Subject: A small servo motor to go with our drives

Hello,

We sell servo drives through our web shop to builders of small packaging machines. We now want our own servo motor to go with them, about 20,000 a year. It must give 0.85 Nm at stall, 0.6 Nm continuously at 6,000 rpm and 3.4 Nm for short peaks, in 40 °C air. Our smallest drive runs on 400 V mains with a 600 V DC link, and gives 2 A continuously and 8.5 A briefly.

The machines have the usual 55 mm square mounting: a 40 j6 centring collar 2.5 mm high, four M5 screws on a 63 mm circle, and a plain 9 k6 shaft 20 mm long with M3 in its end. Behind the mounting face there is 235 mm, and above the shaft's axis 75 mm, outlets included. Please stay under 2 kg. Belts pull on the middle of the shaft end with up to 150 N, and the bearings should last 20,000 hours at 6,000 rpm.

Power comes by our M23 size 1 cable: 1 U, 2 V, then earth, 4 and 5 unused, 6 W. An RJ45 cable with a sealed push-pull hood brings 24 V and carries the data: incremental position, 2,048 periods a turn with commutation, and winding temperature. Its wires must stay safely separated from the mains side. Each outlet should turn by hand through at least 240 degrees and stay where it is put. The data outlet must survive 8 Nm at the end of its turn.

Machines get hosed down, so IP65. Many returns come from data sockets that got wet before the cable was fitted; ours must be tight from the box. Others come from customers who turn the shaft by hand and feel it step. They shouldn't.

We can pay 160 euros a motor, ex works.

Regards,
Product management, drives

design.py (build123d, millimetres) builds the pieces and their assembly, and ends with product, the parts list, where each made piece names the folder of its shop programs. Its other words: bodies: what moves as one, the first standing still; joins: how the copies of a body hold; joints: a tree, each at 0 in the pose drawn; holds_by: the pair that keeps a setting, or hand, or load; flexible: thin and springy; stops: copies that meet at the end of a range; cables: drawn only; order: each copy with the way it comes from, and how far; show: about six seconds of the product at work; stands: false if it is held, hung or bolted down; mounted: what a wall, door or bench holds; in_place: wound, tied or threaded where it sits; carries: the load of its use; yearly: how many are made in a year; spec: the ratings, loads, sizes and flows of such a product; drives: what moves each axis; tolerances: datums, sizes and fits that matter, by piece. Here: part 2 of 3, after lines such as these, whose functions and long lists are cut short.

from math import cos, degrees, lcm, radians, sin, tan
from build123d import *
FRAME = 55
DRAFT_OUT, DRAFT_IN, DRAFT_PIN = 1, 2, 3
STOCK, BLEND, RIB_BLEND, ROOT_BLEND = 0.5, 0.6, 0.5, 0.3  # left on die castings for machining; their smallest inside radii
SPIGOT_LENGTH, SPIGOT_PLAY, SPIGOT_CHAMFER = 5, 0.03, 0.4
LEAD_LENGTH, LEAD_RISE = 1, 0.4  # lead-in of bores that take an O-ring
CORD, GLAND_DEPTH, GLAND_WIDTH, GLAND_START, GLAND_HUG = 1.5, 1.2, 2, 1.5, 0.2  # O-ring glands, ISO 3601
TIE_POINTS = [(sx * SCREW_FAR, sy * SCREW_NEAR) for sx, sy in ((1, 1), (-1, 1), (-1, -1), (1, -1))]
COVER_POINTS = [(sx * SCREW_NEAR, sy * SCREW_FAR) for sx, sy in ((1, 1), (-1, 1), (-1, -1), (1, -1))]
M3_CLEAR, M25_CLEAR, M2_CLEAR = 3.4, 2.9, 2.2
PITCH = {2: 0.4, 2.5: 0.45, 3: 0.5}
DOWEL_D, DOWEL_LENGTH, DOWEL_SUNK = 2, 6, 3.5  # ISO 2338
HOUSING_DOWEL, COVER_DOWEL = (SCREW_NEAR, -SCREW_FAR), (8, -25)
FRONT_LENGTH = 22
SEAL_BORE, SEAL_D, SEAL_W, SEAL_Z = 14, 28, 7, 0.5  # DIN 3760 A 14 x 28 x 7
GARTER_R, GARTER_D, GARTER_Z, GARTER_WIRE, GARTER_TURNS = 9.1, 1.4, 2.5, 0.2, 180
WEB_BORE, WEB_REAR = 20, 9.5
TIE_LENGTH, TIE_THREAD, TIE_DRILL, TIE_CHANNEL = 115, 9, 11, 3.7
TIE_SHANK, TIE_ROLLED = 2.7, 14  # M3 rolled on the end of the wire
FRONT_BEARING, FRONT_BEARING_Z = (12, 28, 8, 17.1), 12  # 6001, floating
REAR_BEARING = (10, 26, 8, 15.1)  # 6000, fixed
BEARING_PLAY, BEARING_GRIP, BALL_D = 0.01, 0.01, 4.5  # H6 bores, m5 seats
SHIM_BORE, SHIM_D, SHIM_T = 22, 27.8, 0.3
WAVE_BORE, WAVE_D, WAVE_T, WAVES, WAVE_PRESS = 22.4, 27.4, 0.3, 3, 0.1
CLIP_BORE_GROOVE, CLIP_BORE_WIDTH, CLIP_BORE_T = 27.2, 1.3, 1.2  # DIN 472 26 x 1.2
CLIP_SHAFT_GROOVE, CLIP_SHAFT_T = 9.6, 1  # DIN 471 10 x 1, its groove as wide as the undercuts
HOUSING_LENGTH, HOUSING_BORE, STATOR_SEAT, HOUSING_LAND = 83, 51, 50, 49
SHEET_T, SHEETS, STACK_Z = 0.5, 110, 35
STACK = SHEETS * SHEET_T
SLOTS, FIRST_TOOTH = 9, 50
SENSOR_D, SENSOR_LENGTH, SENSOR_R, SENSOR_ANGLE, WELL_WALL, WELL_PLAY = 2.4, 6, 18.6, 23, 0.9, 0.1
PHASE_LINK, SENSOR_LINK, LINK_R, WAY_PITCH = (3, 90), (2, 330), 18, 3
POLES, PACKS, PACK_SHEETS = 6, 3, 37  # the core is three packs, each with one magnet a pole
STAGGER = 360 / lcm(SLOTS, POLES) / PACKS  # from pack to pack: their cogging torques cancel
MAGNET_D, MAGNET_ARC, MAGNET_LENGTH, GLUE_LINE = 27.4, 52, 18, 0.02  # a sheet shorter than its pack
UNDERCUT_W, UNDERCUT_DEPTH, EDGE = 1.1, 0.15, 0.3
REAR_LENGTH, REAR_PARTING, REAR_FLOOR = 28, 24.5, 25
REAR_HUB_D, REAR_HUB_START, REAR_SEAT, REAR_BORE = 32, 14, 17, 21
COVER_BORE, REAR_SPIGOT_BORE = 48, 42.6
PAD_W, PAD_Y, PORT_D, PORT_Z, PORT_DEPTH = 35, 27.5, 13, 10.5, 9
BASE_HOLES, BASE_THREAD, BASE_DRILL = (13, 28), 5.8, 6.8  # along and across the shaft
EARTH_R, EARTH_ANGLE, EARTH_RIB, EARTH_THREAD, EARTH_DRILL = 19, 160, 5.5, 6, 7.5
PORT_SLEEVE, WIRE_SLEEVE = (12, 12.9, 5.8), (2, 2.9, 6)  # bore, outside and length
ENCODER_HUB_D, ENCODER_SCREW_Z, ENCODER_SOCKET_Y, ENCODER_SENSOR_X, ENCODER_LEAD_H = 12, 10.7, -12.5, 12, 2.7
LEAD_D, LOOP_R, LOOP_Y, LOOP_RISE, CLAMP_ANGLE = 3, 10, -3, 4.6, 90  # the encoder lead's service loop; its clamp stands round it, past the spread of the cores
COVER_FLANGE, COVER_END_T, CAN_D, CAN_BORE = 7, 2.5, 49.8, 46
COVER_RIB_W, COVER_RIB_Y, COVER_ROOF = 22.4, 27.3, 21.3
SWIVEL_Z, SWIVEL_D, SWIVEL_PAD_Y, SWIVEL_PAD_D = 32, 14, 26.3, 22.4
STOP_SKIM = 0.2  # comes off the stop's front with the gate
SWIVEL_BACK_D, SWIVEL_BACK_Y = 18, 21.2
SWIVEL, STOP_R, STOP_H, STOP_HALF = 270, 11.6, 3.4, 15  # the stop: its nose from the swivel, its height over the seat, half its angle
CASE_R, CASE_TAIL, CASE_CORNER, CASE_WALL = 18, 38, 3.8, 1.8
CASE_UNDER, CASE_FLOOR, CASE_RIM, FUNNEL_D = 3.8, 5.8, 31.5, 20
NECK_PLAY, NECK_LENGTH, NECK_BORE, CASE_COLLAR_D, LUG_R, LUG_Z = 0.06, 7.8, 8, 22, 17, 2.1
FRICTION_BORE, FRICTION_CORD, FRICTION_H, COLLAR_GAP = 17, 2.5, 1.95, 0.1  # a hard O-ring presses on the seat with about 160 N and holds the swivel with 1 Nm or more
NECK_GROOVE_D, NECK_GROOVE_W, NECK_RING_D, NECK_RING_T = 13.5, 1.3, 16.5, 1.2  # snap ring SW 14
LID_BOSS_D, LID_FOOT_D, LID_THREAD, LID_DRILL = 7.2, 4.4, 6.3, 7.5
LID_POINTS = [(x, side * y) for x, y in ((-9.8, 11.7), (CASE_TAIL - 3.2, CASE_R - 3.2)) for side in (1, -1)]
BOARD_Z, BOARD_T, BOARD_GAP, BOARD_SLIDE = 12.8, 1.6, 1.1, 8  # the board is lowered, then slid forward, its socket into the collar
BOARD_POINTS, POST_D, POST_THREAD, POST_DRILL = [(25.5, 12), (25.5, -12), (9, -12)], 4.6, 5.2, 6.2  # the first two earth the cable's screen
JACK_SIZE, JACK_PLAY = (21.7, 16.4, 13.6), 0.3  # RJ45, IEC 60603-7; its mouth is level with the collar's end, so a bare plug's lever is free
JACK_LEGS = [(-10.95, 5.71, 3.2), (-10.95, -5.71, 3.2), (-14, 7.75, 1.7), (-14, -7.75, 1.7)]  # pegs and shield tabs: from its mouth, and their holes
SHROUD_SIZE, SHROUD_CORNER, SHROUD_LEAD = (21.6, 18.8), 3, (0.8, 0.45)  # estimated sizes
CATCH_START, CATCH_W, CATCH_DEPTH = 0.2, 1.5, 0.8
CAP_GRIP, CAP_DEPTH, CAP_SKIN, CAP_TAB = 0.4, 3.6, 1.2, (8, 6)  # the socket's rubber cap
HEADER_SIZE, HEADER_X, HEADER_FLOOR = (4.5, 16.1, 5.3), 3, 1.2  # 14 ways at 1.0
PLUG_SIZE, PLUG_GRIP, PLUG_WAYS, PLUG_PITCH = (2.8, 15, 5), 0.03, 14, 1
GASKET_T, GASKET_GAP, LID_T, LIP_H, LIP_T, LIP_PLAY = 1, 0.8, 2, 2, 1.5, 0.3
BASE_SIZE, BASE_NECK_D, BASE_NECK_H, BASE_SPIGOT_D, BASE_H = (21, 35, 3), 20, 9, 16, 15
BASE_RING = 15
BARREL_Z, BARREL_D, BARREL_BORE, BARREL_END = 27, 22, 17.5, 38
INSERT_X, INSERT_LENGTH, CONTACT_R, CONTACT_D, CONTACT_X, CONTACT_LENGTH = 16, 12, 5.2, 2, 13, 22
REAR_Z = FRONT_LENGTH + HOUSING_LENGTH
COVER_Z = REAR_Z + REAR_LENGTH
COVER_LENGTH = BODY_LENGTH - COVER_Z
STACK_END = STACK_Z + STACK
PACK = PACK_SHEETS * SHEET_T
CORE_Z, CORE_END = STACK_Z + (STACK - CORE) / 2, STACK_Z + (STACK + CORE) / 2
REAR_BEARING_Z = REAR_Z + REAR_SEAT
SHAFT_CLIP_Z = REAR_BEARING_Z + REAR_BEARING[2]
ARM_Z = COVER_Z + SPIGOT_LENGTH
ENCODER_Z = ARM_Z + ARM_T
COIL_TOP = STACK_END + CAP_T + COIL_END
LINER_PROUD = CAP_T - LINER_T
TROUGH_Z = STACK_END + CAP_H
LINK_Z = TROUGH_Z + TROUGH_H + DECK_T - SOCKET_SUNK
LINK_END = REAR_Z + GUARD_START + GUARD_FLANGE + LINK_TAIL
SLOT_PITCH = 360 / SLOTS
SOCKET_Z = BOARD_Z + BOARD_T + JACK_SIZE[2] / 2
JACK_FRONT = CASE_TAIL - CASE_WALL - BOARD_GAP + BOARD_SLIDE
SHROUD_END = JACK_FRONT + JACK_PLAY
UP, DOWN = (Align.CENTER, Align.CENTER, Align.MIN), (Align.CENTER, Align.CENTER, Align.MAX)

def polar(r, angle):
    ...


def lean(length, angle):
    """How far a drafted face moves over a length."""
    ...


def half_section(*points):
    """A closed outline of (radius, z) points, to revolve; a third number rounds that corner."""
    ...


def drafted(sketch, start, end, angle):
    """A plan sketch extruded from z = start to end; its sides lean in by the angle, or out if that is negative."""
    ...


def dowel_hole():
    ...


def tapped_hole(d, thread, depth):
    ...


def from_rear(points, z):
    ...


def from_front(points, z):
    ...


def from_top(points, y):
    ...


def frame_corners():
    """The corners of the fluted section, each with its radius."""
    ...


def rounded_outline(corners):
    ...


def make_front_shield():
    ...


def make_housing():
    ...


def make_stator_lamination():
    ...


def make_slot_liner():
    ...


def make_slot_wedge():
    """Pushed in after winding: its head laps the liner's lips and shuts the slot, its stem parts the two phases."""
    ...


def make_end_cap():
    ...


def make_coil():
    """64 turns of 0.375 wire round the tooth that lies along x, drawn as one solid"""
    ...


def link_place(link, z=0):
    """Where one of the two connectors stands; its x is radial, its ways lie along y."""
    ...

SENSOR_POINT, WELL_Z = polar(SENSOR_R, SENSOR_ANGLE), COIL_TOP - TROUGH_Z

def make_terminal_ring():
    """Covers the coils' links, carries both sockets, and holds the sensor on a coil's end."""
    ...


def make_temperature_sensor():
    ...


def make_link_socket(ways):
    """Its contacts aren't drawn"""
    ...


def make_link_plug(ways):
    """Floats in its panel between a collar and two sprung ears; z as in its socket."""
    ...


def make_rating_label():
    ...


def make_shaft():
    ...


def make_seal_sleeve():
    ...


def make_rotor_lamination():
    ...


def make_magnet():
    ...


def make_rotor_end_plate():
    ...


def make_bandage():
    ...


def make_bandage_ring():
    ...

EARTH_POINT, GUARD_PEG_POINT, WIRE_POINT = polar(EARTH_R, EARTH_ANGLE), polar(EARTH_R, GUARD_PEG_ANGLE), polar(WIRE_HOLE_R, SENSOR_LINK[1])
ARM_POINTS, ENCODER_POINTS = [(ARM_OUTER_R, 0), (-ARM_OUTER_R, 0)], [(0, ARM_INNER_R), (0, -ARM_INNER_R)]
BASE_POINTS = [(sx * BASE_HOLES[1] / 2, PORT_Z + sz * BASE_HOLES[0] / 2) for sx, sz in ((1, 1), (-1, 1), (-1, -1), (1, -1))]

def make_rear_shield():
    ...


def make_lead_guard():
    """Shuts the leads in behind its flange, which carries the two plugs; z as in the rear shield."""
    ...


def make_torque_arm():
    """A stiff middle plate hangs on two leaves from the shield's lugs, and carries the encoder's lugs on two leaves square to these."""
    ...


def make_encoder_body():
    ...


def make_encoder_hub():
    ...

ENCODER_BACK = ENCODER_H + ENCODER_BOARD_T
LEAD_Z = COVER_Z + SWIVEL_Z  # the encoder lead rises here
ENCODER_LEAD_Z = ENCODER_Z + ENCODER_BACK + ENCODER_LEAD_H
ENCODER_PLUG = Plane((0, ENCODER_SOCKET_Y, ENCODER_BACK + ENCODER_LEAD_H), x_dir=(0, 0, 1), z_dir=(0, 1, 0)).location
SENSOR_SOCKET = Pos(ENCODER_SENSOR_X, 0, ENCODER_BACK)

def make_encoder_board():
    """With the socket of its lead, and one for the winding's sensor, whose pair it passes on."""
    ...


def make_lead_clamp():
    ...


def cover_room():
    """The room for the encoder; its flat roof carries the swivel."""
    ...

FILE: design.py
def cover_casting():
    with BuildSketch() as can:
        Circle(CAN_D / 2)
        RectangleRounded(COVER_RIB_W, 2 * COVER_RIB_Y, 2)
        RectangleRounded(2 * COVER_RIB_Y, COVER_RIB_W, 2)
        fillet([v for v in can.vertices() if abs(Vector(v.X, v.Y).length - CAN_D / 2) < 0.01 and min(abs(v.X), abs(v.Y)) > 1], 1.5)
    with BuildPart() as cover:
        add(drafted(rounded_outline(frame_corners()), COVER_FLANGE, -STOCK, 1.5 * DRAFT_OUT))
        add(drafted(can.sketch, COVER_FLANGE, COVER_LENGTH, DRAFT_OUT))
        fillet(cover.edges().group_by(Axis.Z)[-1], 1)
        # the swivel's stop; its flanks point at the swivel's axis
        for z in (COVER_FLANGE, SWIVEL_Z - STOP_R):
            flank, fall = lean(SWIVEL_Z - z, STOP_HALF), lean(z - COVER_FLANGE, DRAFT_OUT)
            root = COVER_RIB_Y - fall - 0.05
            side = [(flank + 1, root - 1), (flank + 1, root), (flank, root, RIB_BLEND), (flank, SWIVEL_PAD_Y + STOP_H - fall)]
            with BuildSketch(Plane.XY.offset(z)):
                add(rounded_outline([*side, *[(-p[0], *p[1:]) for p in side[::-1]]]))
        loft(ruled=True)
        add(cover_room(), mode=Mode.SUBTRACT)
        revolve(half_section((0, -STOCK), (COVER_BORE / 2 - STOCK + 0.2, -STOCK), (COVER_BORE / 2 - STOCK - 0.1, SPIGOT_LENGTH), (0, SPIGOT_LENGTH)), Axis.Z, mode=Mode.SUBTRACT)
    return cover.part


COVER_LINE = [(COVER_BORE / 2 + LEAD_RISE, 0), (COVER_BORE / 2, LEAD_LENGTH), (COVER_BORE / 2, SPIGOT_LENGTH + 0.5)]
SWIVEL_WALL = SWIVEL_PAD_Y - SWIVEL_BACK_Y


def make_encoder_cover():
    with BuildPart() as cover:
        add(cover_casting())
        revolve(half_section((FRAME, 0), *COVER_LINE, (0, SPIGOT_LENGTH + 0.5), (0, -2), (FRAME, -2)), Axis.Z, mode=Mode.SUBTRACT)
        with Locations(*COVER_POINTS):
            Hole(M3_CLEAR / 2)
        with Locations(*from_front([COVER_DOWEL], 0)):
            add(dowel_hole(), mode=Mode.SUBTRACT)
        with Locations((0, FRAME / 2, 0)):
            Box(FRAME, STOP_H, COVER_FLANGE + STOP_SKIM, align=(Align.CENTER, Align.MIN, Align.MIN), mode=Mode.SUBTRACT)
        # seat, bore and back face of the swivel
        seat = from_top([(0, SWIVEL_Z)], SWIVEL_PAD_Y)[0]
        bore = half_section((0, STOP_H), (SWIVEL_PAD_D / 2, STOP_H), (SWIVEL_PAD_D / 2, 0), (SWIVEL_D / 2 + lean(LEAD_LENGTH, 30), 0), (SWIVEL_D / 2, -LEAD_LENGTH),
                            (SWIVEL_D / 2, -SWIVEL_WALL), (SWIVEL_BACK_D / 2, -SWIVEL_WALL), (SWIVEL_BACK_D / 2, -SWIVEL_WALL - 2), (0, -SWIVEL_WALL - 2))
        revolve(seat * bore, Axis((0, 0, SWIVEL_Z), (0, 1, 0)), mode=Mode.SUBTRACT)
    return cover.part


# ---------------------------------------------------------------- interface module

def case_outline(inset=0.0, bosses=False):
    """The module in plan, so far inside its rim; with bosses, it also keeps that far, less the case's wall, from the lid's screw bosses."""
    r = CASE_R - inset
    with BuildSketch() as outline:
        Rectangle(CASE_TAIL - inset, 2 * r, align=(Align.MIN, Align.CENTER))
        fillet(outline.vertices().group_by(Axis.X)[-1], max(CASE_CORNER - inset, 0.5))
        Circle(r)
        if bosses:
            with Locations(*LID_POINTS):
                Circle(LID_BOSS_D / 2 + inset - CASE_WALL, mode=Mode.SUBTRACT)
            fillet([v for v in outline.vertices() if abs(v.X) > 0.01 and abs(v.Y) > 0.01], 1.8)
    return outline.sketch


def case_room():
    with BuildPart() as room:
        add(drafted(case_outline(CASE_WALL, bosses=True), CASE_RIM, CASE_FLOOR, DRAFT_IN))
        fillet(room.edges().group_by(Axis.Z)[0], 0.8)
    return room.part


LUG_HALF = 180 - SWIVEL / 2 - STOP_HALF
NECK_R, NECK_GROOVE_Z = (SWIVEL_D - NECK_PLAY) / 2, -SWIVEL_WALL - NECK_RING_T
NECK_LINE = [(NECK_R - SPIGOT_CHAMFER, -NECK_LENGTH), (NECK_R, SPIGOT_CHAMFER - NECK_LENGTH), (NECK_R, COLLAR_GAP), (FRICTION_BORE / 2, COLLAR_GAP), (FRICTION_BORE / 2, FRICTION_H)]
NECK_GROOVES = [(SWIVEL_D - 2 * GLAND_DEPTH, -GLAND_START - GLAND_WIDTH, GLAND_WIDTH), (NECK_GROOVE_D, NECK_GROOVE_Z, NECK_GROOVE_W)]


WINDOW_X, CATCH_X = CASE_TAIL - CASE_WALL - BOARD_GAP, CASE_TAIL + CATCH_START
CATCH_SIZE, CATCH_CORNER = [size - 2 * CATCH_DEPTH for size in SHROUD_SIZE], SHROUD_CORNER - CATCH_DEPTH


def case_casting():
    end = -NECK_LENGTH - STOCK
    with BuildSketch() as window:
        RectangleRounded(*[size + 2 * JACK_PLAY for size in JACK_SIZE[1:]], 0.8)
    with BuildSketch() as post:
        Circle(POST_D / 2)
        Rectangle(CASE_R - CASE_WALL - BOARD_POINTS[0][1], POST_D, align=(Align.MIN, Align.CENTER))
    with BuildPart() as case:
        add(drafted(case_outline(), CASE_RIM, CASE_UNDER, DRAFT_OUT))
        fillet(case.edges().group_by(Axis.Z)[0], 1.5)
        # the collar, with a lead-in for the hood's seal; the socket stands in its bore
        with BuildSketch(Plane.YZ.offset(CASE_TAIL - 1)):
            with Locations((0, SOCKET_Z)):
                RectangleRounded(*SHROUD_SIZE, SHROUD_CORNER)
        extrude(amount=SHROUD_END - CASE_TAIL + 1, taper=DRAFT_OUT)
        mouth_face = case.faces().sort_by(Axis.X)[-1]
        chamfer(mouth_face.edges(), *SHROUD_LEAD[::-1], reference=mouth_face)
        with Locations(Plane.YZ.shift_origin((0, 0, SOCKET_Z))):
            add(drafted(window.sketch, WINDOW_X, SHROUD_END, -DRAFT_IN), mode=Mode.SUBTRACT)
        add(case_room(), mode=Mode.SUBTRACT)
        # the board's posts, each tied to its wall
        with Locations(*[Location((x, y), 90 if y > 0 else -90) for x, y in BOARD_POINTS]):
            add(drafted(post.sketch, BOARD_Z, CASE_FLOOR, -DRAFT_IN))
        fillet(case.edges(Select.NEW), ROOT_BLEND)
        # stop lug, collar and neck
        with BuildSketch(Plane.XY.offset(CASE_UNDER)):
            Polygon((0, 0), polar(2 * LUG_R, -LUG_HALF), polar(2 * LUG_R, LUG_HALF), align=None)
            Circle(LUG_R, mode=Mode.INTERSECT)
        extrude(amount=LUG_Z - CASE_UNDER, taper=DRAFT_OUT / 2)
        revolve(half_section((0, CASE_UNDER), (CASE_COLLAR_D / 2 + 0.2, CASE_UNDER), (CASE_COLLAR_D / 2, -STOCK), (SWIVEL_D / 2 + STOCK + 0.1, -STOCK, BLEND),
                             (SWIVEL_D / 2 + STOCK - 0.1, end), (0, end)), Axis.Z)
        fillet(case.faces().filter_by(Axis.Z).filter_by_position(Axis.Z, CASE_UNDER - 0.01, CASE_UNDER + 0.01)[0].inner_wires()[0].edges(), ROOT_BLEND)
        revolve(half_section((0, end), (NECK_BORE / 2, end), (NECK_BORE / 2 + lean(-end, DRAFT_PIN), 0), (FUNNEL_D / 2, CASE_FLOOR), (0, CASE_FLOOR)), Axis.Z, mode=Mode.SUBTRACT)
    return case.part


def make_module_case():
    with BuildPart() as case:
        add(case_casting())
        revolve(half_section(*NECK_LINE, (CASE_R, FRICTION_H), (CASE_R, -NECK_LENGTH - 2), (0, -NECK_LENGTH - 2), (0, -NECK_LENGTH)), Axis.Z, mode=Mode.SUBTRACT)
        for root, z, width in NECK_GROOVES:
            revolve(half_section((root / 2, z), (CASE_R, z), (CASE_R, z + width), (root / 2, z + width)), Axis.Z, mode=Mode.SUBTRACT)
        with BuildSketch(Plane.YZ.offset(CATCH_X)):
            with Locations((0, SOCKET_Z)):
                Rectangle(*[size + 1 for size in SHROUD_SIZE])
                RectangleRounded(*CATCH_SIZE, CATCH_CORNER, mode=Mode.SUBTRACT)
        extrude(amount=CATCH_W, mode=Mode.SUBTRACT)
        with Locations(*from_rear(LID_POINTS, CASE_RIM)):
            add(tapped_hole(2.5, LID_THREAD, LID_DRILL), mode=Mode.SUBTRACT)
        with Locations(*from_rear(BOARD_POINTS, BOARD_Z)):
            add(tapped_hole(2, POST_THREAD, POST_DRILL), mode=Mode.SUBTRACT)
    return case.part


def make_lid_gasket():
    with BuildPart() as gasket:
        with BuildSketch():
            add(case_outline(0.1))
            add(case_outline(CASE_WALL, bosses=True), mode=Mode.SUBTRACT)
            for point in LID_POINTS:
                SlotCenterPoint(1.2 * Vector(point), point, LID_FOOT_D + 0.2, mode=Mode.SUBTRACT)  # the seal runs inside the screws
        extrude(amount=GASKET_T)
    return gasket.part


def make_module_lid():
    with BuildPart() as lid:
        extrude(case_outline(), amount=LID_T, taper=DRAFT_PIN)
        fillet(lid.edges().group_by(Axis.Z)[-1], 0.4)
        add(drafted(case_outline(CASE_WALL + LIP_PLAY, bosses=True), 0, -LIP_H, DRAFT_PIN))
        add(drafted(case_outline(CASE_WALL + LIP_PLAY + LIP_T, bosses=True), 0, -LIP_H, -DRAFT_PIN), mode=Mode.SUBTRACT)
        seat, ceiling = lid.faces().filter_by(Axis.Z).filter_by_position(Axis.Z, -0.01, 0.01).sort_by(SortBy.AREA)
        fillet([*seat.inner_wires()[0].edges(), *ceiling.edges()], LIP_PLAY)
        # four feet seat on the rim and limit the gasket's squeeze
        with BuildSketch():
            with Locations(*LID_POINTS):
                Circle(LID_FOOT_D / 2)
        extrude(amount=-GASKET_GAP, taper=DRAFT_PIN)
        with BuildSketch(Plane.XY.offset(-GASKET_GAP)):
            with Locations(*LID_POINTS):
                Circle(M25_CLEAR / 2)
        extrude(amount=GASKET_GAP + LID_T, taper=-DRAFT_IN, mode=Mode.SUBTRACT)
    return lid.part


def make_socket_cap():
    """Keeps the socket tight until its cable is plugged in; z runs from the shroud's end toward the case."""
    inside = [size - 2 * CAP_GRIP for size in SHROUD_SIZE]
    with BuildPart() as cap:
        with BuildSketch(Plane.XY.offset(-CAP_SKIN)):
            RectangleRounded(*[size + 2 * CAP_SKIN for size in inside], SHROUD_CORNER - CAP_GRIP + CAP_SKIN)
        extrude(amount=CAP_SKIN + CAP_DEPTH)
        with BuildSketch(Plane.XY.offset(-CAP_SKIN)):
            with Locations((0, inside[1] / 2 + CAP_SKIN)):
                RectangleRounded(CAP_TAB[0], 2 * CAP_TAB[1], CAP_TAB[0] / 2 - 1)
        extrude(amount=CAP_SKIN)
        with BuildSketch():
            RectangleRounded(*inside, SHROUD_CORNER - CAP_GRIP)
        extrude(amount=CAP_DEPTH, mode=Mode.SUBTRACT)
        chamfer(cap.faces().sort_by(Axis.Z)[-1].inner_wires()[0].edges(), 0.5)
    return cap.part


def board_outline(inset=0.0):
    """What fits the case both where the board is lowered and where it is slid to."""
    room = case_outline(CASE_WALL + BOARD_GAP + inset, bosses=True)
    with BuildSketch() as outline:
        add(room)
        add(Pos(BOARD_SLIDE, 0) * room, mode=Mode.INTERSECT)
    return outline.sketch


def make_interface_board():
    with BuildPart() as board:
        with BuildSketch():
            add(board_outline())
            with Locations(*BOARD_POINTS):
                Circle(M2_CLEAR / 2, mode=Mode.SUBTRACT)
            for x, y, hole in JACK_LEGS:
                with Locations((JACK_FRONT + x, y)):
                    Circle(hole / 2, mode=Mode.SUBTRACT)
        extrude(amount=BOARD_T)
    return board.part


def make_signal_socket():
    with BuildPart() as jack:
        Box(*JACK_SIZE, align=(Align.MAX, Align.CENTER, Align.MIN))
        with BuildSketch(Plane.YZ):
            with Locations((0, 8.3)):
                Rectangle(11.9, 6.9)
            with Locations((0, 4.1)):
                Rectangle(6.3, 1.6)
            with Locations((0, 2.6)):
                Rectangle(4.1, 1.6)
        extrude(amount=-14, mode=Mode.SUBTRACT)
        for x, y, hole in JACK_LEGS:
            with Locations((x, y)):
                Cylinder(hole / 2 - 0.2, 2 * BOARD_T, align=DOWN)
    return jack.part


def make_lead_plug(ways=PLUG_WAYS, less=0):
    with BuildPart() as plug:
        Box(PLUG_SIZE[0] - less, PLUG_SIZE[1] - (PLUG_WAYS - ways) * PLUG_PITCH, PLUG_SIZE[2], align=UP)
        chamfer(plug.edges().filter_by(Axis.Z).group_by(Axis.X)[-1], 0.5)  # the key
    return plug.part


def make_board_header(ways=PLUG_WAYS):
    with BuildPart() as header:
        Box(HEADER_SIZE[0], HEADER_SIZE[1] - (PLUG_WAYS - ways) * PLUG_PITCH, HEADER_SIZE[2], align=UP)
        with Locations((0, 0, HEADER_FLOOR)):
            add(make_lead_plug(ways, PLUG_GRIP), mode=Mode.SUBTRACT)
    return header.part


# ---------------------------------------------------------------- power connector

DOG_HALF, DOG_H, DOG_R = 10, 2, 9  # the stop inside the swivel


def dog_sector(half, z, height, radius):
    with BuildPart() as sector:
        revolve(Rot(0, 0, -half) * half_section((BASE_SPIGOT_D / 2 - 0.5, z), (radius, z), (radius, z + height), (BASE_SPIGOT_D / 2 - 0.5, z + height)), Axis.Z, 2 * half)
    return sector.part


def make_connector_base():
    r = BASE_SPIGOT_D / 2
    with BuildPart() as base:
        with BuildSketch():
            RectangleRounded(*BASE_SIZE[:2], 3)
            with GridLocations(*BASE_HOLES, 2, 2):
                Circle(M3_CLEAR / 2, mode=Mode.SUBTRACT)
        extrude(amount=BASE_SIZE[2])
        revolve(half_section((0, 0), (BASE_NECK_D / 2, 0), (BASE_NECK_D / 2, BASE_NECK_H), (r, BASE_NECK_H), (r, BASE_H - 2), (r + 0.6, BASE_H - 2), (r + 0.6, BASE_H), (0, BASE_H)), Axis.Z)
        add(dog_sector(DOG_HALF, BASE_NECK_H, DOG_H, DOG_R))
        Hole(PORT_D / 2)
        inner = BASE_RING / 2 - 0.25
        revolve(half_section((inner, 0), (inner + GLAND_WIDTH, 0), (inner + GLAND_WIDTH, GLAND_DEPTH), (inner, GLAND_DEPTH)), Axis.Z, mode=Mode.SUBTRACT)
    return base.part


def make_connector_elbow():
    r, play, barrel = BASE_SPIGOT_D / 2, 0.03, Plane.YZ.shift_origin((0, 0, BARREL_Z)).location
    with BuildPart() as elbow:
        with Locations((0, 0, BASE_NECK_H + play)):
            Cylinder(BASE_NECK_D / 2 + 0.4, BARREL_Z - BASE_NECK_H, align=UP)
        # barrel: cap, collar, seal land, M23 x 1 thread and nose
        outside = half_section((0, -11), (BARREL_D / 2, -11, 3), (BARREL_D / 2, 15), (12, 16), (12, 21), (10.7, 21), (10.7, 23), (11.5, 23.5), (11.5, 32), (10.3, 32.6),
                               (10.3, BARREL_END - 0.5), (9.8, BARREL_END), (0, BARREL_END))
        revolve(barrel * outside, Axis((0, 0, BARREL_Z), (1, 0, 0)))
        revolve(barrel * half_section((0, -8.5), (BARREL_BORE / 2, -8.5), (BARREL_BORE / 2, BARREL_END), (0, BARREL_END)), Axis((0, 0, BARREL_Z), (1, 0, 0)), mode=Mode.SUBTRACT)
        revolve(half_section((0, 0), (r + play, 0), (r + play, BASE_H - 2 - play), (r + 0.6 + play, BASE_H - 2 - play), (r + 0.6 + play, BASE_H + play),
                             (PORT_D / 2 + 1, BASE_H + play), (PORT_D / 2 + 1, BARREL_Z), (0, BARREL_Z)), Axis.Z, mode=Mode.SUBTRACT)
        add(dog_sector(SWIVEL / 2 + DOG_HALF, BASE_NECK_H, DOG_H + 0.2, DOG_R + 0.2), mode=Mode.SUBTRACT)
    return elbow.part


CONTACT_POINTS = [polar(CONTACT_R, 60 * k) for k in range(6)]


def make_connector_insert():
    with BuildPart() as insert:
        Cylinder(BARREL_BORE / 2, INSERT_LENGTH, align=UP)
        with Locations((0, BARREL_BORE / 2 - 0.7, INSERT_LENGTH)):
            Box(2, 1.2, 6, align=UP)  # the key
        with Locations(*CONTACT_POINTS):
            Hole(CONTACT_D / 2)
    return insert.part


def make_connector_contact():
    with BuildPart() as contact:
        Cylinder(CONTACT_D / 2, CONTACT_LENGTH, align=UP)
        fillet(contact.edges().group_by(Axis.Z)[-1], 0.7)
    return contact.part


TERMINAL_T, TERMINAL_REACH, TERMINAL_BARREL = 0.8, 11, 3.2  # DIN 46234 3-1
WASHER_BORE, WASHER_D, WASHER_T = 3.2, 7, 0.5  # DIN 137


def make_earth_terminal():
    with BuildPart() as terminal:
        with BuildSketch():
            Circle(3)
            Rectangle(TERMINAL_REACH, 2, align=(Align.MIN, Align.CENTER))
            Circle(1.6, mode=Mode.SUBTRACT)
        extrude(amount=TERMINAL_T)
        with BuildSketch(Plane.YZ.offset(TERMINAL_REACH)):
            with Locations((0, TERMINAL_BARREL / 2 + 0.1)):
                Circle(TERMINAL_BARREL / 2)
        extrude(amount=-5)
    return terminal.part


# ---------------------------------------------------------------- standard parts

def make_lip_seal():
    r, lip = SEAL_D / 2, SEAL_BORE / 2
    with BuildPart() as seal:
        revolve(half_section((r - 1.4, 0, 0.3), (r - 0.3, 0), (r, 0.5), (r, SEAL_W - 0.6), (r - 0.5, SEAL_W), (lip + 0.6, SEAL_W), (lip + 0.6, 4), (lip, 2.1), (lip, 1.8), (lip + 0.8, 0.8),
                             (GARTER_R + 0.2, 0.8, 0.3), (GARTER_R + 0.2, GARTER_Z), (lip + 1.7, 4.2), (lip + 1.7, SEAL_W - 1.6, 0.6), (r - 1.6, SEAL_W - 1.6, 0.6)), Axis.Z)
        with Locations((0, 0, GARTER_Z)):
            Torus(GARTER_R, GARTER_D / 2, mode=Mode.SUBTRACT)
    return seal.part


def make_garter_spring():
    with BuildPart() as spring:
        Cylinder(GARTER_R + GARTER_D / 4, GARTER_D / 2)
        Hole(GARTER_R - GARTER_D / 4)
        with PolarLocations(GARTER_R, GARTER_TURNS):
            Cylinder(GARTER_D / 2, GARTER_WIRE, rotation=(90, 0, 0))  # each turn as a closed ring
    return spring.part


def make_inner_ring(bore, outside, width, shoulder):
    with BuildPart() as ring:
        Cylinder(shoulder / 2, width, align=UP)
        Hole(bore / 2)
        chamfer(ring.edges().filter_by(GeomType.CIRCLE).sort_by(SortBy.RADIUS)[:2], EDGE)
        with Locations((0, 0, width / 2)):
            Torus((bore + outside) / 4, BALL_D / 2 + 0.02, mode=Mode.SUBTRACT)
    return ring.part


def make_outer_ring(bore, outside, width, shoulder):
    inner, rim, r = shoulder / 2 + 0.05, outside / 2 - 2.2, outside / 2
    with BuildPart() as ring:
        revolve(half_section((inner, EDGE), (rim, EDGE), (rim, 0), (r - EDGE, 0), (r, EDGE), (r, width - EDGE), (r - EDGE, width), (rim, width), (rim, width - EDGE), (inner, width - EDGE)), Axis.Z)
        with Locations((0, 0, width / 2)):
            Torus((bore + outside) / 4, BALL_D / 2)  # the balls, as the ring that they sweep
    return ring.part


def make_tube(bore, outside, length):
    with BuildPart() as tube:
        Cylinder(outside / 2, length, align=UP)
        Hole(bore / 2)
    return tube.part


def make_wave_spring():
    rise = (FRONT_BEARING_Z - SHIM_T - WEB_REAR - WAVE_T) / 2
    with BuildPart() as spring:
        rims = [Edge.make_spline([Vector(*polar(d / 2, a), rise + (rise + WAVE_PRESS) * cos(radians(WAVES * a))) for a in range(0, 360, 10)], periodic=True) for d in (WAVE_BORE, WAVE_D)]
        add(Solid.extrude(Face.make_surface_from_curves(*rims), (0, 0, WAVE_T)))
    return spring.part

def make_bore_circlip():
    r = CLIP_BORE_GROOVE / 2
    with BuildPart() as clip:
        with BuildSketch():
            Circle(r)
            with Locations((0, 0.6)):
                Circle(r - 2.2, mode=Mode.SUBTRACT)
            with PolarLocations(r - 2.4, 2, 68, 88):
                Circle(1.8)
                Circle(0.9, mode=Mode.SUBTRACT)
            Polygon((0, 0), polar(2 * r, 76), polar(2 * r, 104), align=None, mode=Mode.SUBTRACT)
        extrude(amount=CLIP_BORE_T)
    return clip.part


def make_shaft_circlip():
    r = CLIP_SHAFT_GROOVE / 2
    with BuildPart() as clip:
        with BuildSketch():
            with Locations((0, -0.4)):
                Circle(r + 1.4)
            with PolarLocations(r + 1.7, 2, 73, 68):
                Circle(1.6)
                Circle(0.75, mode=Mode.SUBTRACT)
            Circle(r, mode=Mode.SUBTRACT)
            Rectangle(1, 2 * r, align=(Align.CENTER, Align.MIN), mode=Mode.SUBTRACT)
        extrude(amount=CLIP_SHAFT_T)
    return clip.part


def make_swivel_ring():
    with BuildPart() as ring:
        with BuildSketch():
            Circle(NECK_RING_D / 2)
            Circle(NECK_GROOVE_D / 2, mode=Mode.SUBTRACT)
            Rectangle(NECK_RING_D, 2, align=(Align.MIN, Align.CENTER), mode=Mode.SUBTRACT)
        extrude(amount=NECK_RING_T)
    return ring.part


def make_o_ring(bore, cord=CORD):
    with BuildPart() as ring:
        Torus((bore + cord) / 2, cord / 2)
    return ring.part


def make_gland_ring(bore):
    """The O-ring of a spigot in this bore, round as sold and drawn into the gland's root and the bore"""
    return make_o_ring(bore - 2 * GLAND_DEPTH - GLAND_HUG)


def make_dowel():
    with BuildPart() as dowel:
        Cylinder(DOWEL_D / 2, DOWEL_LENGTH, align=UP)
        chamfer(dowel.edges().filter_by(GeomType.CIRCLE), 0.2)
    return dowel.part


SOCKET_HEADS = {2: (3.8, 1.5), 2.5: (4.5, 2), 3: (5.5, 2.5)}  # ISO 4762: head and key


def make_screw(d, length):
    head, key = SOCKET_HEADS[d]
    with BuildPart() as screw:
        revolve(half_section((0, -length), (d * 0.38, -length), (d / 2, d * 0.12 - length), (d / 2, 0), (head / 2, 0), (head / 2, 0.9 * d), (head / 2 - 0.08 * d, d), (0, d)), Axis.Z)
        with BuildSketch(Plane.XY.offset(d)):
            RegularPolygon(key / 2, 6, major_radius=False)
        extrude(amount=-0.55 * d, mode=Mode.SUBTRACT)
    return screw.part


def make_tie_screw():
    with BuildPart() as screw:
        add(make_screw(3, TIE_LENGTH))
        waist = TIE_ROLLED - TIE_LENGTH
        revolve(half_section((TIE_SHANK / 2, 0), (3, 0), (3, waist), (TIE_SHANK / 2, waist)), Axis.Z, mode=Mode.SUBTRACT)
    return screw.part


# ---------------------------------------------------------------- assembly

MOTOR = Plane((0, 0, FRAME / 2), x_dir=(-1, 0, 0), z_dir=(0, 1, 0)).location
POWER = Location((0, REAR_Z + PORT_Z, FRAME / 2 + PAD_Y), (0, 0, -90))
SIGNAL = Location((0, LEAD_Z, FRAME / 2 + SWIVEL_PAD_Y), (0, 0, 90))
BARREL = POWER * Plane.YZ.shift_origin((0, 0, BARREL_Z)).location
FLIP = Rot(180, 0, 0)
TEETH = [FIRST_TOOTH + k * SLOT_PITCH for k in range(SLOTS)]
TERMINAL_ANGLE = EARTH_ANGLE - 105
PACK_ANGLES = [(k - (PACKS - 1) / 2) * STAGGER for k in range(PACKS)]
MAGNET_PLACES = [(k, 360 * pole / POLES + PACK_ANGLES[k]) for pole in range(POLES) for k in range(PACKS)]
HEADER = SIGNAL * Location((HEADER_X, 0, BOARD_Z), (0, 0, 90)) * FLIP


def station(z, angle=0):
    return MOTOR * Location((0, 0, z), (0, 0, angle))


if __name__ == "__main__":
    stator_sheet, rotor_sheet, liner, end_cap, coil = make_stator_lamination(), make_rotor_lamination(), make_slot_liner(), make_end_cap(), make_coil()
    wedge, magnet, end_plate, bandage_ring = make_slot_wedge(), make_magnet(), make_rotor_end_plate(), make_bandage_ring()
    dowel, plug, contact, housing_o_ring = make_dowel(), make_lead_plug(), make_connector_contact(), make_gland_ring(HOUSING_BORE)
    tie_screw, cover_screw, base_screw = make_tie_screw(), make_screw(3, 12), make_screw(3, 8)
    arm_screw, lid_screw, board_screw = make_screw(2.5, 4), make_screw(2.5, 8), make_screw(2, 6)
    gland = GLAND_START + GLAND_WIDTH / 2
    rotor_ends = [station(CORE_Z) * FLIP, station(CORE_END)]
    earth_seat = station(REAR_Z + REAR_HUB_START) * Pos(*EARTH_POINT) * Rot(0, 0, TERMINAL_ANGLE) * FLIP
    lid_seat = SIGNAL * Pos(0, 0, CASE_RIM + GASKET_GAP)

    assembly = Compound(children=[
        station(0) * make_front_shield(),  # Front shield-1
        station(FRONT_LENGTH) * make_housing(),  # Housing-1
        station(REAR_Z) * make_rear_shield(),  # Rear shield-1
        station(COVER_Z) * make_encoder_cover(),  # Encoder cover-1
        Pos(0, FRONT_LENGTH + HOUSING_LENGTH / 2 - 7, FRAME) * make_rating_label(),  # Rating label-1
        *[station(STACK_Z + k * SHEET_T, FIRST_TOOTH) * stator_sheet for k in range(SHEETS)],  # Stator lamination
        *[station(STACK_Z - LINER_PROUD, a + SLOT_PITCH / 2) * liner for a in TEETH],  # Slot liner
        *[place * end_cap for place in (station(STACK_Z, FIRST_TOOTH) * FLIP, station(STACK_END, FIRST_TOOTH))],  # End cap
        *[station(STACK_Z + STACK / 2, a) * coil for a in TEETH],  # Coil
        *[station(STACK_Z + STACK / 2, a + SLOT_PITCH / 2) * wedge for a in TEETH],  # Slot wedge
        station(TROUGH_Z) * make_terminal_ring(),  # Terminal ring-1
        station(COIL_TOP + WELL_WALL) * Pos(*SENSOR_POINT) * make_temperature_sensor(),  # Temperature sensor-1
        MOTOR * link_place(PHASE_LINK, LINK_Z) * make_link_socket(PHASE_LINK[0]),  # Phase socket-1
        MOTOR * link_place(PHASE_LINK, LINK_Z) * make_link_plug(PHASE_LINK[0]),  # Phase plug-1
        MOTOR * link_place(SENSOR_LINK, LINK_Z) * make_link_socket(SENSOR_LINK[0]),  # Sensor socket-1
        MOTOR * link_place(SENSOR_LINK, LINK_Z) * make_link_plug(SENSOR_LINK[0]),  # Sensor plug-1
        station(0) * make_shaft(),  # Shaft-1
        station(0) * make_seal_sleeve(),  # Seal sleeve-1
        *[station(CORE_Z + k * SHEET_T, PACK_ANGLES[k // PACK_SHEETS]) * rotor_sheet for k in range(PACKS * PACK_SHEETS)],  # Rotor lamination
        *[station(CORE_Z + k * PACK + (PACK - MAGNET_LENGTH) / 2, angle) * magnet for k, angle in MAGNET_PLACES],  # Magnet
        *[place * end_plate for place in rotor_ends],  # Rotor end plate
        station(STACK_Z + STACK / 2) * make_bandage(),  # Bandage-1
        *[place * bandage_ring for place in rotor_ends],  # Bandage ring
        station(SEAL_Z) * make_lip_seal(),  # Lip seal-1
        station(SEAL_Z + GARTER_Z) * make_garter_spring(),  # Garter spring-1
        station(WEB_REAR) * make_wave_spring(),  # Wave spring-1
        station(FRONT_BEARING_Z - SHIM_T) * make_tube(SHIM_BORE, SHIM_D, SHIM_T),  # Shim-1
        station(FRONT_BEARING_Z) * make_inner_ring(*FRONT_BEARING),  # Front bearing inner ring-1
        station(FRONT_BEARING_Z) * make_outer_ring(*FRONT_BEARING),  # Front bearing outer ring-1
        station(REAR_BEARING_Z) * make_inner_ring(*REAR_BEARING),  # Rear bearing inner ring-1
        station(REAR_BEARING_Z) * make_outer_ring(*REAR_BEARING),  # Rear bearing outer ring-1
        station(REAR_BEARING_Z - CLIP_BORE_T) * make_bore_circlip(),  # Bore circlip-1
        station(SHAFT_CLIP_Z) * make_shaft_circlip(),  # Shaft circlip-1
        *[station(z) * housing_o_ring for z in (FRONT_LENGTH + gland, REAR_Z - gland)],  # Housing O-ring
        station(COVER_Z + gland) * make_gland_ring(COVER_BORE),  # Cover O-ring-1
        *[MOTOR * place * Pos(0, 0, -DOWEL_SUNK) * dowel for place in (*from_front([HOUSING_DOWEL], FRONT_LENGTH), *from_rear([HOUSING_DOWEL], REAR_Z), *from_rear([COVER_DOWEL], COVER_Z))],  # Dowel
        *[MOTOR * place * tie_screw for place in from_rear(TIE_POINTS, REAR_Z + REAR_PARTING)],  # Tie screw
        *[MOTOR * place * cover_screw for place in from_rear(COVER_POINTS, COVER_Z + COVER_FLANGE)],  # Cover screw
        earth_seat * make_earth_terminal(),  # Earth terminal-1
        earth_seat * Pos(0, 0, TERMINAL_T) * make_tube(WASHER_BORE, WASHER_D, WASHER_T),  # Earth washer-1
        earth_seat * Pos(0, 0, TERMINAL_T + WASHER_T) * make_screw(3, 6),  # Earth screw-1
        station(REAR_Z) * make_lead_guard(),  # Lead guard-1
        POWER * FLIP * make_tube(*PORT_SLEEVE),  # Port sleeve-1
        station(REAR_Z + (REAR_FLOOR + REAR_LENGTH - WIRE_SLEEVE[2]) / 2) * Pos(*WIRE_POINT) * make_tube(*WIRE_SLEEVE),  # Wire sleeve-1
        station(ARM_Z) * make_torque_arm(),  # Torque arm-1
        station(ENCODER_Z) * make_encoder_body(),  # Encoder body-1
        station(ENCODER_Z) * make_encoder_hub(),  # Encoder hub-1
        station(ENCODER_Z) * make_encoder_board(),  # Encoder board-1
        station(ENCODER_Z + ENCODER_SCREW_Z) * make_screw(3, 12),  # Encoder screw-1
        *[MOTOR * place * arm_screw for place in from_front(ENCODER_POINTS, ARM_Z) + from_rear(ARM_POINTS, ENCODER_Z)],  # Arm screw
        POWER * make_connector_base(),  # Connector base-1
        POWER * make_connector_elbow(),  # Connector elbow-1
        BARREL * Pos(0, 0, INSERT_X) * make_connector_insert(),  # Connector insert-1
        *[BARREL * Pos(x, y, CONTACT_X) * contact for x, y in CONTACT_POINTS],  # Connector contact
        POWER * Pos(0, 0, GLAND_DEPTH / 2) * make_o_ring(BASE_RING),  # Connector O-ring-1
        *[station(REAR_Z) * place * base_screw for place in from_top(BASE_POINTS, PAD_Y + BASE_SIZE[2])],  # Connector screw
        SIGNAL * make_module_case(),  # Module case-1
        SIGNAL * Pos(0, 0, -gland) * make_gland_ring(SWIVEL_D),  # Swivel O-ring-1
        SIGNAL * Pos(0, 0, NECK_GROOVE_Z) * make_swivel_ring(),  # Swivel ring-1
        SIGNAL * Pos(0, 0, FRICTION_H / 2) * make_o_ring(FRICTION_BORE, FRICTION_CORD),  # Friction ring-1
        SIGNAL * Pos(0, 0, BOARD_Z) * make_interface_board(),  # Interface board-1
        SIGNAL * Pos(JACK_FRONT, 0, BOARD_Z + BOARD_T) * make_signal_socket(),  # Signal socket-1
        HEADER * make_board_header(),  # Board header-1
        station(ENCODER_Z + ENCODER_BACK) * Pos(-LOOP_R, LOOP_Y) * Rot(0, 0, CLAMP_ANGLE) * Pos(LOOP_R, 0) * make_lead_clamp(),  # Cable clamp-1
        station(ENCODER_Z) * ENCODER_PLUG * plug,  # Encoder plug-1
        HEADER * Pos(0, 0, HEADER_FLOOR) * plug,  # Lead plug-1
        station(ENCODER_Z) * SENSOR_SOCKET * Pos(0, 0, HEADER_FLOOR) * make_lead_plug(SENSOR_LINK[0]),  # Sensor lead plug-1
        *[SIGNAL * place * board_screw for place in from_rear(BOARD_POINTS, BOARD_Z + BOARD_T)],  # Board screw
        SIGNAL * Pos(0, 0, CASE_RIM - (GASKET_T - GASKET_GAP) / 2) * make_lid_gasket(),  # Lid gasket-1
        SIGNAL * Plane((SHROUD_END, 0, SOCKET_Z), x_dir=(0, -1, 0), z_dir=(-1, 0, 0)).location * make_socket_cap(),  # Socket cap-1
        lid_seat * make_module_lid(),  # Module lid-1
        *[lid_seat * place * lid_screw for place in from_rear(LID_POINTS, LID_T)],  # Lid screw
    ])


def world(x, y, z):
    """A point of the motor's own frame."""
    return list((MOTOR * Pos(x, y, z)).position)


def heading(x, y, z):
    return [-x, z, y]


def copies(piece, count):
    return [f"{piece}-{k + 1}" for k in range(count)]


def put(names, way, travel):
    return {"put": [names] if isinstance(names, str) else names, "from": way, "travel": travel}


def one_by_one(names, way, travel):
    return [put(name, way, travel) for name in names]


def coil_end(tooth, side):
    """Where the start (side -1) or the finish (side 1) of a coil leaves its rear end; each phase has a radius of its own."""
    r = LINK_RADII[tooth % 3]
    return ["frame", world(*polar(r, TEETH[tooth] + side * degrees(1.5 / r)), COIL_TOP), heading(0, 0, 1)]


def coil_link(first, last, last_side, rise):
    """A sleeved link from the finish of one coil, round behind the end cap, down to another coil."""
    way, start, end = 1 if last > first else -1, coil_end(first, 1), coil_end(last, last_side)
    r0, r1 = LINK_RADII[first % 3], LINK_RADII[last % 3]
    a0, a1 = TEETH[first] + degrees((1.5 + way * rise) / r0), TEETH[last] + degrees((1.5 * last_side - way * rise) / r1)
    steps = max(1, round(abs(a1 - a0) / 30))
    arc = [round_shaft(r0 + (r1 - r0) * k / steps, a0 + (a1 - a0) * k / steps, COIL_TOP + rise, way) for k in range(steps + 1)]
    return {"d": 0.9, "finish": "yellow plastic", "through": [start, *arc, [*end[:2], heading(0, 0, -1)]]}


def in_frame(x, y, z, *way):
    return ["frame", world(x, y, z), heading(*way)]


def round_shaft(r, angle, z, turn, rise=0):
    """A point of a lead that runs round the shaft (turn is its sense) or along it (rise)."""
    return in_frame(*polar(r, angle), z, *polar(turn, angle + 90), rise)


def link_way(link, way, z):
    """The middle of one way of a connector."""
    return (link_place(link, z) * Pos(0, (way - (link[0] - 1) / 2) * WAY_PITCH)).position


def to_contact(x, y, z, contact):
    """The way of a lead from (x, y, z) up the swivel and forward into its contact."""
    return [in_frame(x, y, z, 0, 1, 0), in_frame(x, PAD_Y + BASE_NECK_H, z, 0, 1, 0),
            ["power outlet", list((BARREL * Pos(*CONTACT_POINTS[contact], CONTACT_X)).position), FRONT]]


def phase_start(tooth):
    """From the start of a coil, under the deck, up into the phase socket."""
    r, end = LINK_RADII[tooth], link_way(PHASE_LINK, tooth, LINK_Z)
    start, stop, way = TEETH[tooth] - degrees(1.5 / r), PHASE_LINK[1] - degrees(end.X / LINK_R), 1 - tooth
    across = [round_shaft(lane, angle, COIL_TOP + STAR_RISE - 0.2, way) for lane, angle in ((max(r, LINK_RADII[1]), start + way * 13), (LINK_RADII[1], stop - way * 9))]
    return {"d": 0.9, "finish": "yellow plastic", "through": [coil_end(tooth, -1), *across * abs(way), in_frame(*end, 0, 0, 1)]}


def phase_lead(way, contact, finish):
    """From the phase plug up the port to the power connector."""
    start = link_way(PHASE_LINK, way, LINK_END)
    return {"d": WIRE_D, "finish": finish, "through": [in_frame(*start, 0, 0, 1), *to_contact(start.X, start.Y + BEND_R, start.Z + BEND_R, contact)]}


def earth_lead():
    """From its terminal up the port, beside the phase leads, to the power connector."""
    return {"d": WIRE_D, "finish": "#7fb020 plastic", "through": [
        in_frame(*EARTH_END, *polar(1, TERMINAL_ANGLE), 0), in_frame(EARTH_END.X + 3.4, EARTH_END.Y + 2.6, EARTH_END.Z - 0.3, *polar(1, 30), -0.1),
        *to_contact(-4.6, PAD_Y - 4.5, EARTH_END.Z - 0.8, PINS["PE"])]}


def sensor_core(side, *points):
    return {"d": SENSOR_WIRE_D, "finish": "white plastic" if side > 0 else "brown plastic", "through": list(points)}


def sensor_start(side):
    """From the sensor over the deck into the side of its socket."""
    r, top = SENSOR_R + side * 0.5, COIL_TOP + WELL_WALL + SENSOR_LENGTH
    end = (link_place(SENSOR_LINK, top + 3) * Pos(side * 0.5, (SENSOR_LINK[0] + 1) * WAY_PITCH / 2)).position
    return sensor_core(side, round_shaft(r, SENSOR_ANGLE, top, 0, 1), round_shaft(r, SENSOR_ANGLE - 10, top + 3, -1), in_frame(*end, *polar(1, SENSOR_LINK[1] - 90), 0))


def sensor_lead(side):
    """From the sensor plug through the rear shield and past the encoder, over into its own socket there."""
    x, y = [v + d for v, d in zip(WIRE_POINT, polar(side * 0.45, SENSOR_LINK[1] + 90))]
    end = Vector(ENCODER_SENSOR_X, -side * PLUG_PITCH / 2, ENCODER_Z + ENCODER_BACK + HEADER_FLOOR + PLUG_SIZE[2])
    return sensor_core(side, in_frame(*link_way(SENSOR_LINK, (side + 1) // 2, LINK_END), 0, 0, 1), in_frame(x, y, REAR_Z + REAR_FLOOR - 3, 0, 0, 1), in_frame(x, y, end.Z, 0, 0, 1),
                       in_frame((x + end.X) / 2, (y + end.Y) / 2, end.Z + 5 + side * 0.5, end.X - x, end.Y - y, 0), in_frame(*end, 0, 0, -1))


def encoder_lead():
    """From the encoder through its clamp, round a loop that lets it be plugged in with the cover off, and up the neck."""
    climbed = lambda a: min(max((a - CLAMP_ANGLE) / 180, 0), 1)
    loop = [in_frame(polar(LOOP_R, a)[0] - LOOP_R, polar(LOOP_R, a)[1] + LOOP_Y, ENCODER_LEAD_Z + LOOP_RISE * (1 - cos(radians(180 * climbed(a)))) / 2,
                     *polar(1, a + 90), LOOP_RISE / LOOP_R / 2 * sin(radians(180 * climbed(a)))) for a in range(0, 361, 45)]
    return {"d": LEAD_D, "finish": "grey plastic", "through": [
        in_frame(0, ENCODER_SOCKET_Y + PLUG_SIZE[2], ENCODER_LEAD_Z, 0, 1, 0), *loop, in_frame(0, SWIVEL_PAD_Y - NECK_LENGTH, LEAD_Z, 0, 1, 0),
        ["signal outlet", world(0, PLUG_Y, LEAD_Z + HEADER_X / 2), TOP]]}


LINK_RADII, LINK_RISE, STAR_RISE = (17.1, 18.5, 19.9), 3.4, 4.6
WIRE_D, BEND_R, SENSOR_WIRE_D = 1.4, 4.3, 0.8  # 0.5 mm2 with FEP insulation; AWG 28 with PTFE
# Power connector, as the drive's ready-made cables have it: pins 1 U, 2 V, PE, 4 and 5 for a brake, 6 W follow each other round the insert.
PINS = {"U": 4, "V": 5, "PE": 0, "W": 3}  # the contact that each lead goes to
PLUG_Y = SWIVEL_PAD_Y + BOARD_Z - HEADER_FLOOR - PLUG_SIZE[2]
FRONT, REAR, TOP, BELOW = [0, -1, 0], [0, 1, 0], [0, 0, 1], [0, 0, -1]
STATOR_SHEETS, ROTOR_SHEETS, MAGNETS = copies("Stator lamination", SHEETS), copies("Rotor lamination", PACKS * PACK_SHEETS), copies("Magnet", POLES * PACKS)
ROTOR_PACKS = [ROTOR_SHEETS[k * PACK_SHEETS:(k + 1) * PACK_SHEETS] for k in range(PACKS)]
CONTACTS, BOARD_SCREWS = copies("Connector contact", len(CONTACT_POINTS)), copies("Board screw", len(BOARD_POINTS))
ENCODER = "optical incremental encoder, 2048 sine periods with commutation tracks, 5 V, 1:10 taper, 115 C, with a socket for the winding sensor"
CONNECTOR = "M23 angled power receptacle, size 1, 5 + PE, 630 V 28 A, swivels 270 degrees with friction"
SEAL = "radial shaft seal DIN 3760 A 14x28x7 FKM"
BEARING = "deep-groove ball bearing {}-2Z/C3, greased for life with polyurea grease to 150 C"
LINK = "keyed blind-mate connector, 3 mm pitch, 630 V 8.5 A, 155 C"  # it sits on the winding, and has its thermal class
EARTH_END = (Pos(*EARTH_POINT, REAR_Z + REAR_HUB_START) * Rot(0, 0, TERMINAL_ANGLE) * Pos(TERMINAL_REACH, 0, -TERMINAL_BARREL / 2 - 0.1)).position

product = {
    "name": "Synchronous servo motor, 55 mm flange, 0.85 Nm",
    "yearly": 20000,
    "pieces": {
        "Front shield": {"folder": "front_shield", "material": "aluminium A380", "finish": "aluminium",
                         "threads": [{"male": False, "d": 3, "pitch": PITCH[3], "from": [x, y, FRONT_LENGTH], "to": [x, y, FRONT_LENGTH - TIE_THREAD]} for x, y in TIE_POINTS]},
        "Housing": {"folder": "housing", "material": "aluminium 6063-T6", "finish": "aluminium"},
        "Rear shield": {"folder": "rear_shield", "material": "aluminium A380", "finish": "aluminium"},
        "Encoder cover": {"folder": "encoder_cover", "material": "aluminium A380", "finish": "aluminium"},
        "Rating label": {"folder": "rating_label", "material": "PET", "finish": "light grey plastic"},
        "Stator lamination": {"folder": "stator_lamination", "material": "electrical steel M400-50A", "finish": "steel"},
        "Slot liner": {"folder": "slot_liner", "material": "PPSU", "finish": "white plastic"},
        "Slot wedge": {"folder": "slot_wedge", "material": "PPSU", "finish": "white plastic"},
        "Terminal ring": {"folder": "terminal_ring", "material": "PPS-GF40", "finish": "#e6dcc0 plastic"},
        "End cap": {"folder": "end_cap", "material": "PPS-GF40", "finish": "#e6dcc0 plastic"},
        "Shaft": {"folder": "shaft", "material": "steel C45", "finish": "steel"},
        "Seal sleeve": {"folder": "seal_sleeve", "material": "stainless steel 420", "finish": "stainless steel"},
        "Rotor lamination": {"folder": "rotor_lamination", "material": "electrical steel M400-50A", "finish": "steel"},
        "Rotor end plate": {"folder": "rotor_end_plate", "material": "brass C360", "finish": "brass"},
        "Bandage ring": {"folder": "bandage_ring", "material": "stainless steel 304", "finish": "stainless steel"},
        "Tie screw": {"folder": "tie_screw", "material": "bolt steel 23MnB4", "finish": "zinc steel",
                      "threads": [{"male": True, "d": 3, "pitch": PITCH[3], "from": [0, 0, TIE_ROLLED - TIE_LENGTH], "to": [0, 0, -TIE_LENGTH]}]},
        "Lead guard": {"folder": "lead_guard", "material": "PBT-GF30 V0", "finish": "black plastic"},
        "Torque arm": {"folder": "torque_arm", "material": "stainless spring steel 301", "finish": "stainless steel"},
        "Module case": {"folder": "module_case", "material": "zinc", "finish": "zinc"},
        "Module lid": {"folder": "module_lid", "material": "aluminium A380", "finish": "aluminium"},  # holds the gasket's load when hot, without creep
        "Lid gasket": {"folder": "lid_gasket", "material": "rubber NBR", "finish": "black rubber"},
        "Socket cap": {"folder": "socket_cap", "material": "rubber NBR", "finish": "black rubber"},
        "Interface board": {"folder": "interface_board", "material": "FR4", "finish": "green plastic"},
        "Coil": {"bought": "enamelled copper wire 0.375, grade 2, class 180, stator winding of 64 turns, 1.4 ohm, 1.8 A", "material": "copper", "finish": "copper", "grams": 9},  # only the wire is bought; it is needle-wound on the tooth
        "Temperature sensor": {"bought": "temperature sensor KTY84-130 in a sealed shrink sleeve, PTFE leads", "finish": "black plastic", "grams": 0.1},
        "Phase socket": {"bought": f"{LINK}, 3-way socket", "material": "PPS-GF40", "finish": "black plastic", "grams": 0.7},
        "Phase plug": {"bought": f"{LINK}, 3-way panel plug", "material": "PPS-GF40", "finish": "white plastic", "grams": 0.6},
        "Sensor socket": {"bought": f"{LINK}, 2-way socket", "material": "PPS-GF40", "finish": "black plastic", "grams": 0.5},
        "Sensor plug": {"bought": f"{LINK}, 2-way panel plug", "material": "PPS-GF40", "finish": "white plastic", "grams": 0.4},
        "Magnet": {"bought": "NdFeB N40UH arc magnet R13.7 x 2.5 x 18, nickel-plated", "finish": "nickel", "grams": 3.8},
        "Bandage": {"bought": "glass-fibre banding tape with epoxy, 0.3 thick", "material": "FR4", "finish": "#d8cf9c plastic", "grams": 3},  # FR4 stands for the cured tape
        "Lip seal": {"bought": SEAL, "material": "rubber FKM", "finish": "#4d2723 rubber", "grams": 4},
        "Garter spring": {"bought": SEAL, "material": "stainless steel 304", "finish": "stainless steel", "grams": 0.3},
        "Wave spring": {"bought": "wave spring washer for 28 mm bearings, 22.4x27.4x0.3, free height 3.2, 40 N as fitted", "material": "spring steel", "finish": "blackened steel", "flexible": True},
        "Shim": {"bought": "bearing shim 22x27.8x0.3", "material": "spring steel", "finish": "steel"},
        # C3: the tight seats and the warm rotor take up more than the normal clearance
        "Front bearing inner ring": {"bought": BEARING.format(6001), "material": "bearing steel 100Cr6", "finish": "steel", "grams": 6},
        "Front bearing outer ring": {"bought": BEARING.format(6001), "material": "bearing steel 100Cr6", "finish": "steel", "grams": 16},
        "Rear bearing inner ring": {"bought": BEARING.format(6000), "material": "bearing steel 100Cr6", "finish": "steel", "grams": 5},
        "Rear bearing outer ring": {"bought": BEARING.format(6000), "material": "bearing steel 100Cr6", "finish": "steel", "grams": 14},
        "Bore circlip": {"bought": "circlip DIN 472 26x1.2", "material": "spring steel", "finish": "blackened steel", "flexible": True},
        "Shaft circlip": {"bought": "circlip DIN 471 10x1", "material": "spring steel", "finish": "blackened steel", "flexible": True},
        # the bright ring, drawn against the cover, earths the module
        "Swivel ring": {"bought": "snap ring SW 14x1.2, external circlip, stainless", "material": "stainless spring steel 301", "finish": "stainless steel", "flexible": True},
        "Housing O-ring": {"bought": "ORING 48x1.5", "material": "rubber FKM"},
        "Cover O-ring": {"bought": "ORING 45x1.5", "material": "rubber FKM"},
        "Connector O-ring": {"bought": "ORING 15x1.5", "material": "rubber FKM"},
        "Swivel O-ring": {"bought": "ORING 11.5x1.5", "material": "rubber FKM"},
        "Friction ring": {"bought": "ORING 17x2.5 80 Shore A", "material": "rubber FKM"},
        "Dowel": {"bought": "ISO2338 2x6"},
        "Cover screw": {"bought": "ISO4762 M3x12"},
        "Encoder screw": {"bought": "ISO4762 M3x12"},
        "Connector screw": {"bought": "ISO4762 M3x8"},
        "Earth washer": {"bought": "DIN137 M3"},
        "Earth screw": {"bought": "ISO4762 M3x6"},
        "Arm screw": {"bought": "ISO4762 M2.5x4"},
        "Lid screw": {"bought": "ISO4762 M2.5x8"},
        "Board screw": {"bought": "ISO4762 M2x6"},
        "Earth terminal": {"bought": "ring terminal DIN 46234 3-1, earth", "material": "copper", "finish": "tin", "grams": 0.5},
        "Encoder body": {"bought": ENCODER, "material": "aluminium 6061-T6", "finish": "aluminium", "grams": 60,  # with its bearings and disc, which aren't drawn
                         "threads": [{"male": False, "d": 2.5, "pitch": PITCH[2.5], "from": [x, y, 0], "to": [x, y, 5]} for x, y in ENCODER_POINTS]},
        "Encoder hub": {"bought": ENCODER, "material": "stainless steel 304", "finish": "stainless steel", "grams": 12},
        "Encoder board": {"bought": ENCODER, "finish": "green plastic", "grams": 4},
        "Port sleeve": {"bought": "silicone insulating sleeve 12 x 0.45, cut to length", "material": "silicone", "finish": "#b5532a rubber", "grams": 0.15},
        "Wire sleeve": {"bought": "silicone insulating sleeve 2 x 0.45, cut to length", "material": "silicone", "finish": "#b5532a rubber", "grams": 0.03},
        "Cable clamp": {"bought": "self-adhesive cable clamp for 3 mm cable, heat-stabilised PA66 on high-temperature acrylic adhesive, 125 C",
                        "material": "PA6", "finish": "white plastic", "grams": 0.05},  # PA6 stands for PA66
        "Connector base": {"bought": CONNECTOR, "material": "zinc", "finish": "nickel", "grams": 21},
        "Connector elbow": {"bought": CONNECTOR, "material": "zinc", "finish": "nickel", "grams": 56},
        "Connector insert": {"bought": CONNECTOR, "material": "PBT-GF30 V0", "finish": "#b01820 plastic", "grams": 4},
        "Connector contact": {"bought": CONNECTOR, "material": "brass C360", "finish": "gold", "grams": 0.6},
        "Signal socket": {"bought": "shielded RJ45 socket with magnetics and 24 V supply contacts, 105 C grade, ARJP11A pattern", "finish": "nickel", "grams": 6},
        "Board header": {"bought": "keyed header connector Molex Pico-Clasp 501331-1407, 105 C", "finish": "white plastic", "grams": 0.4},
        "Lead plug": {"bought": "keyed plug connector Molex Pico-Clasp 501330-1400, 105 C", "finish": "white plastic", "grams": 0.2},
        "Encoder plug": {"bought": "keyed plug connector for the encoder's socket, 14 ways, 1 mm pitch, 125 C", "finish": "white plastic", "grams": 0.2},
        "Sensor lead plug": {"bought": "keyed plug connector for the encoder's sensor socket, 2 ways, 1 mm pitch, crimped on AWG 28, 125 C", "finish": "white plastic", "grams": 0.05},
    },
    "bodies": {
        "frame": ["Front shield-1"],
        "rotor": ["Shaft-1", "Seal sleeve-1", *ROTOR_SHEETS, *MAGNETS, *copies("Rotor end plate", 2), "Bandage-1", *copies("Bandage ring", 2),
                  "Front bearing inner ring-1", "Rear bearing inner ring-1", "Shaft circlip-1", "Encoder hub-1", "Encoder screw-1"],
        "power outlet": ["Connector elbow-1", "Connector insert-1", *CONTACTS],
        "signal outlet": ["Module case-1", "Swivel O-ring-1", "Friction ring-1", "Swivel ring-1", "Interface board-1", "Signal socket-1", "Board header-1", "Lead plug-1",
                          *BOARD_SCREWS, "Lid gasket-1", "Module lid-1", *copies("Lid screw", 4), "Socket cap-1"],
    },
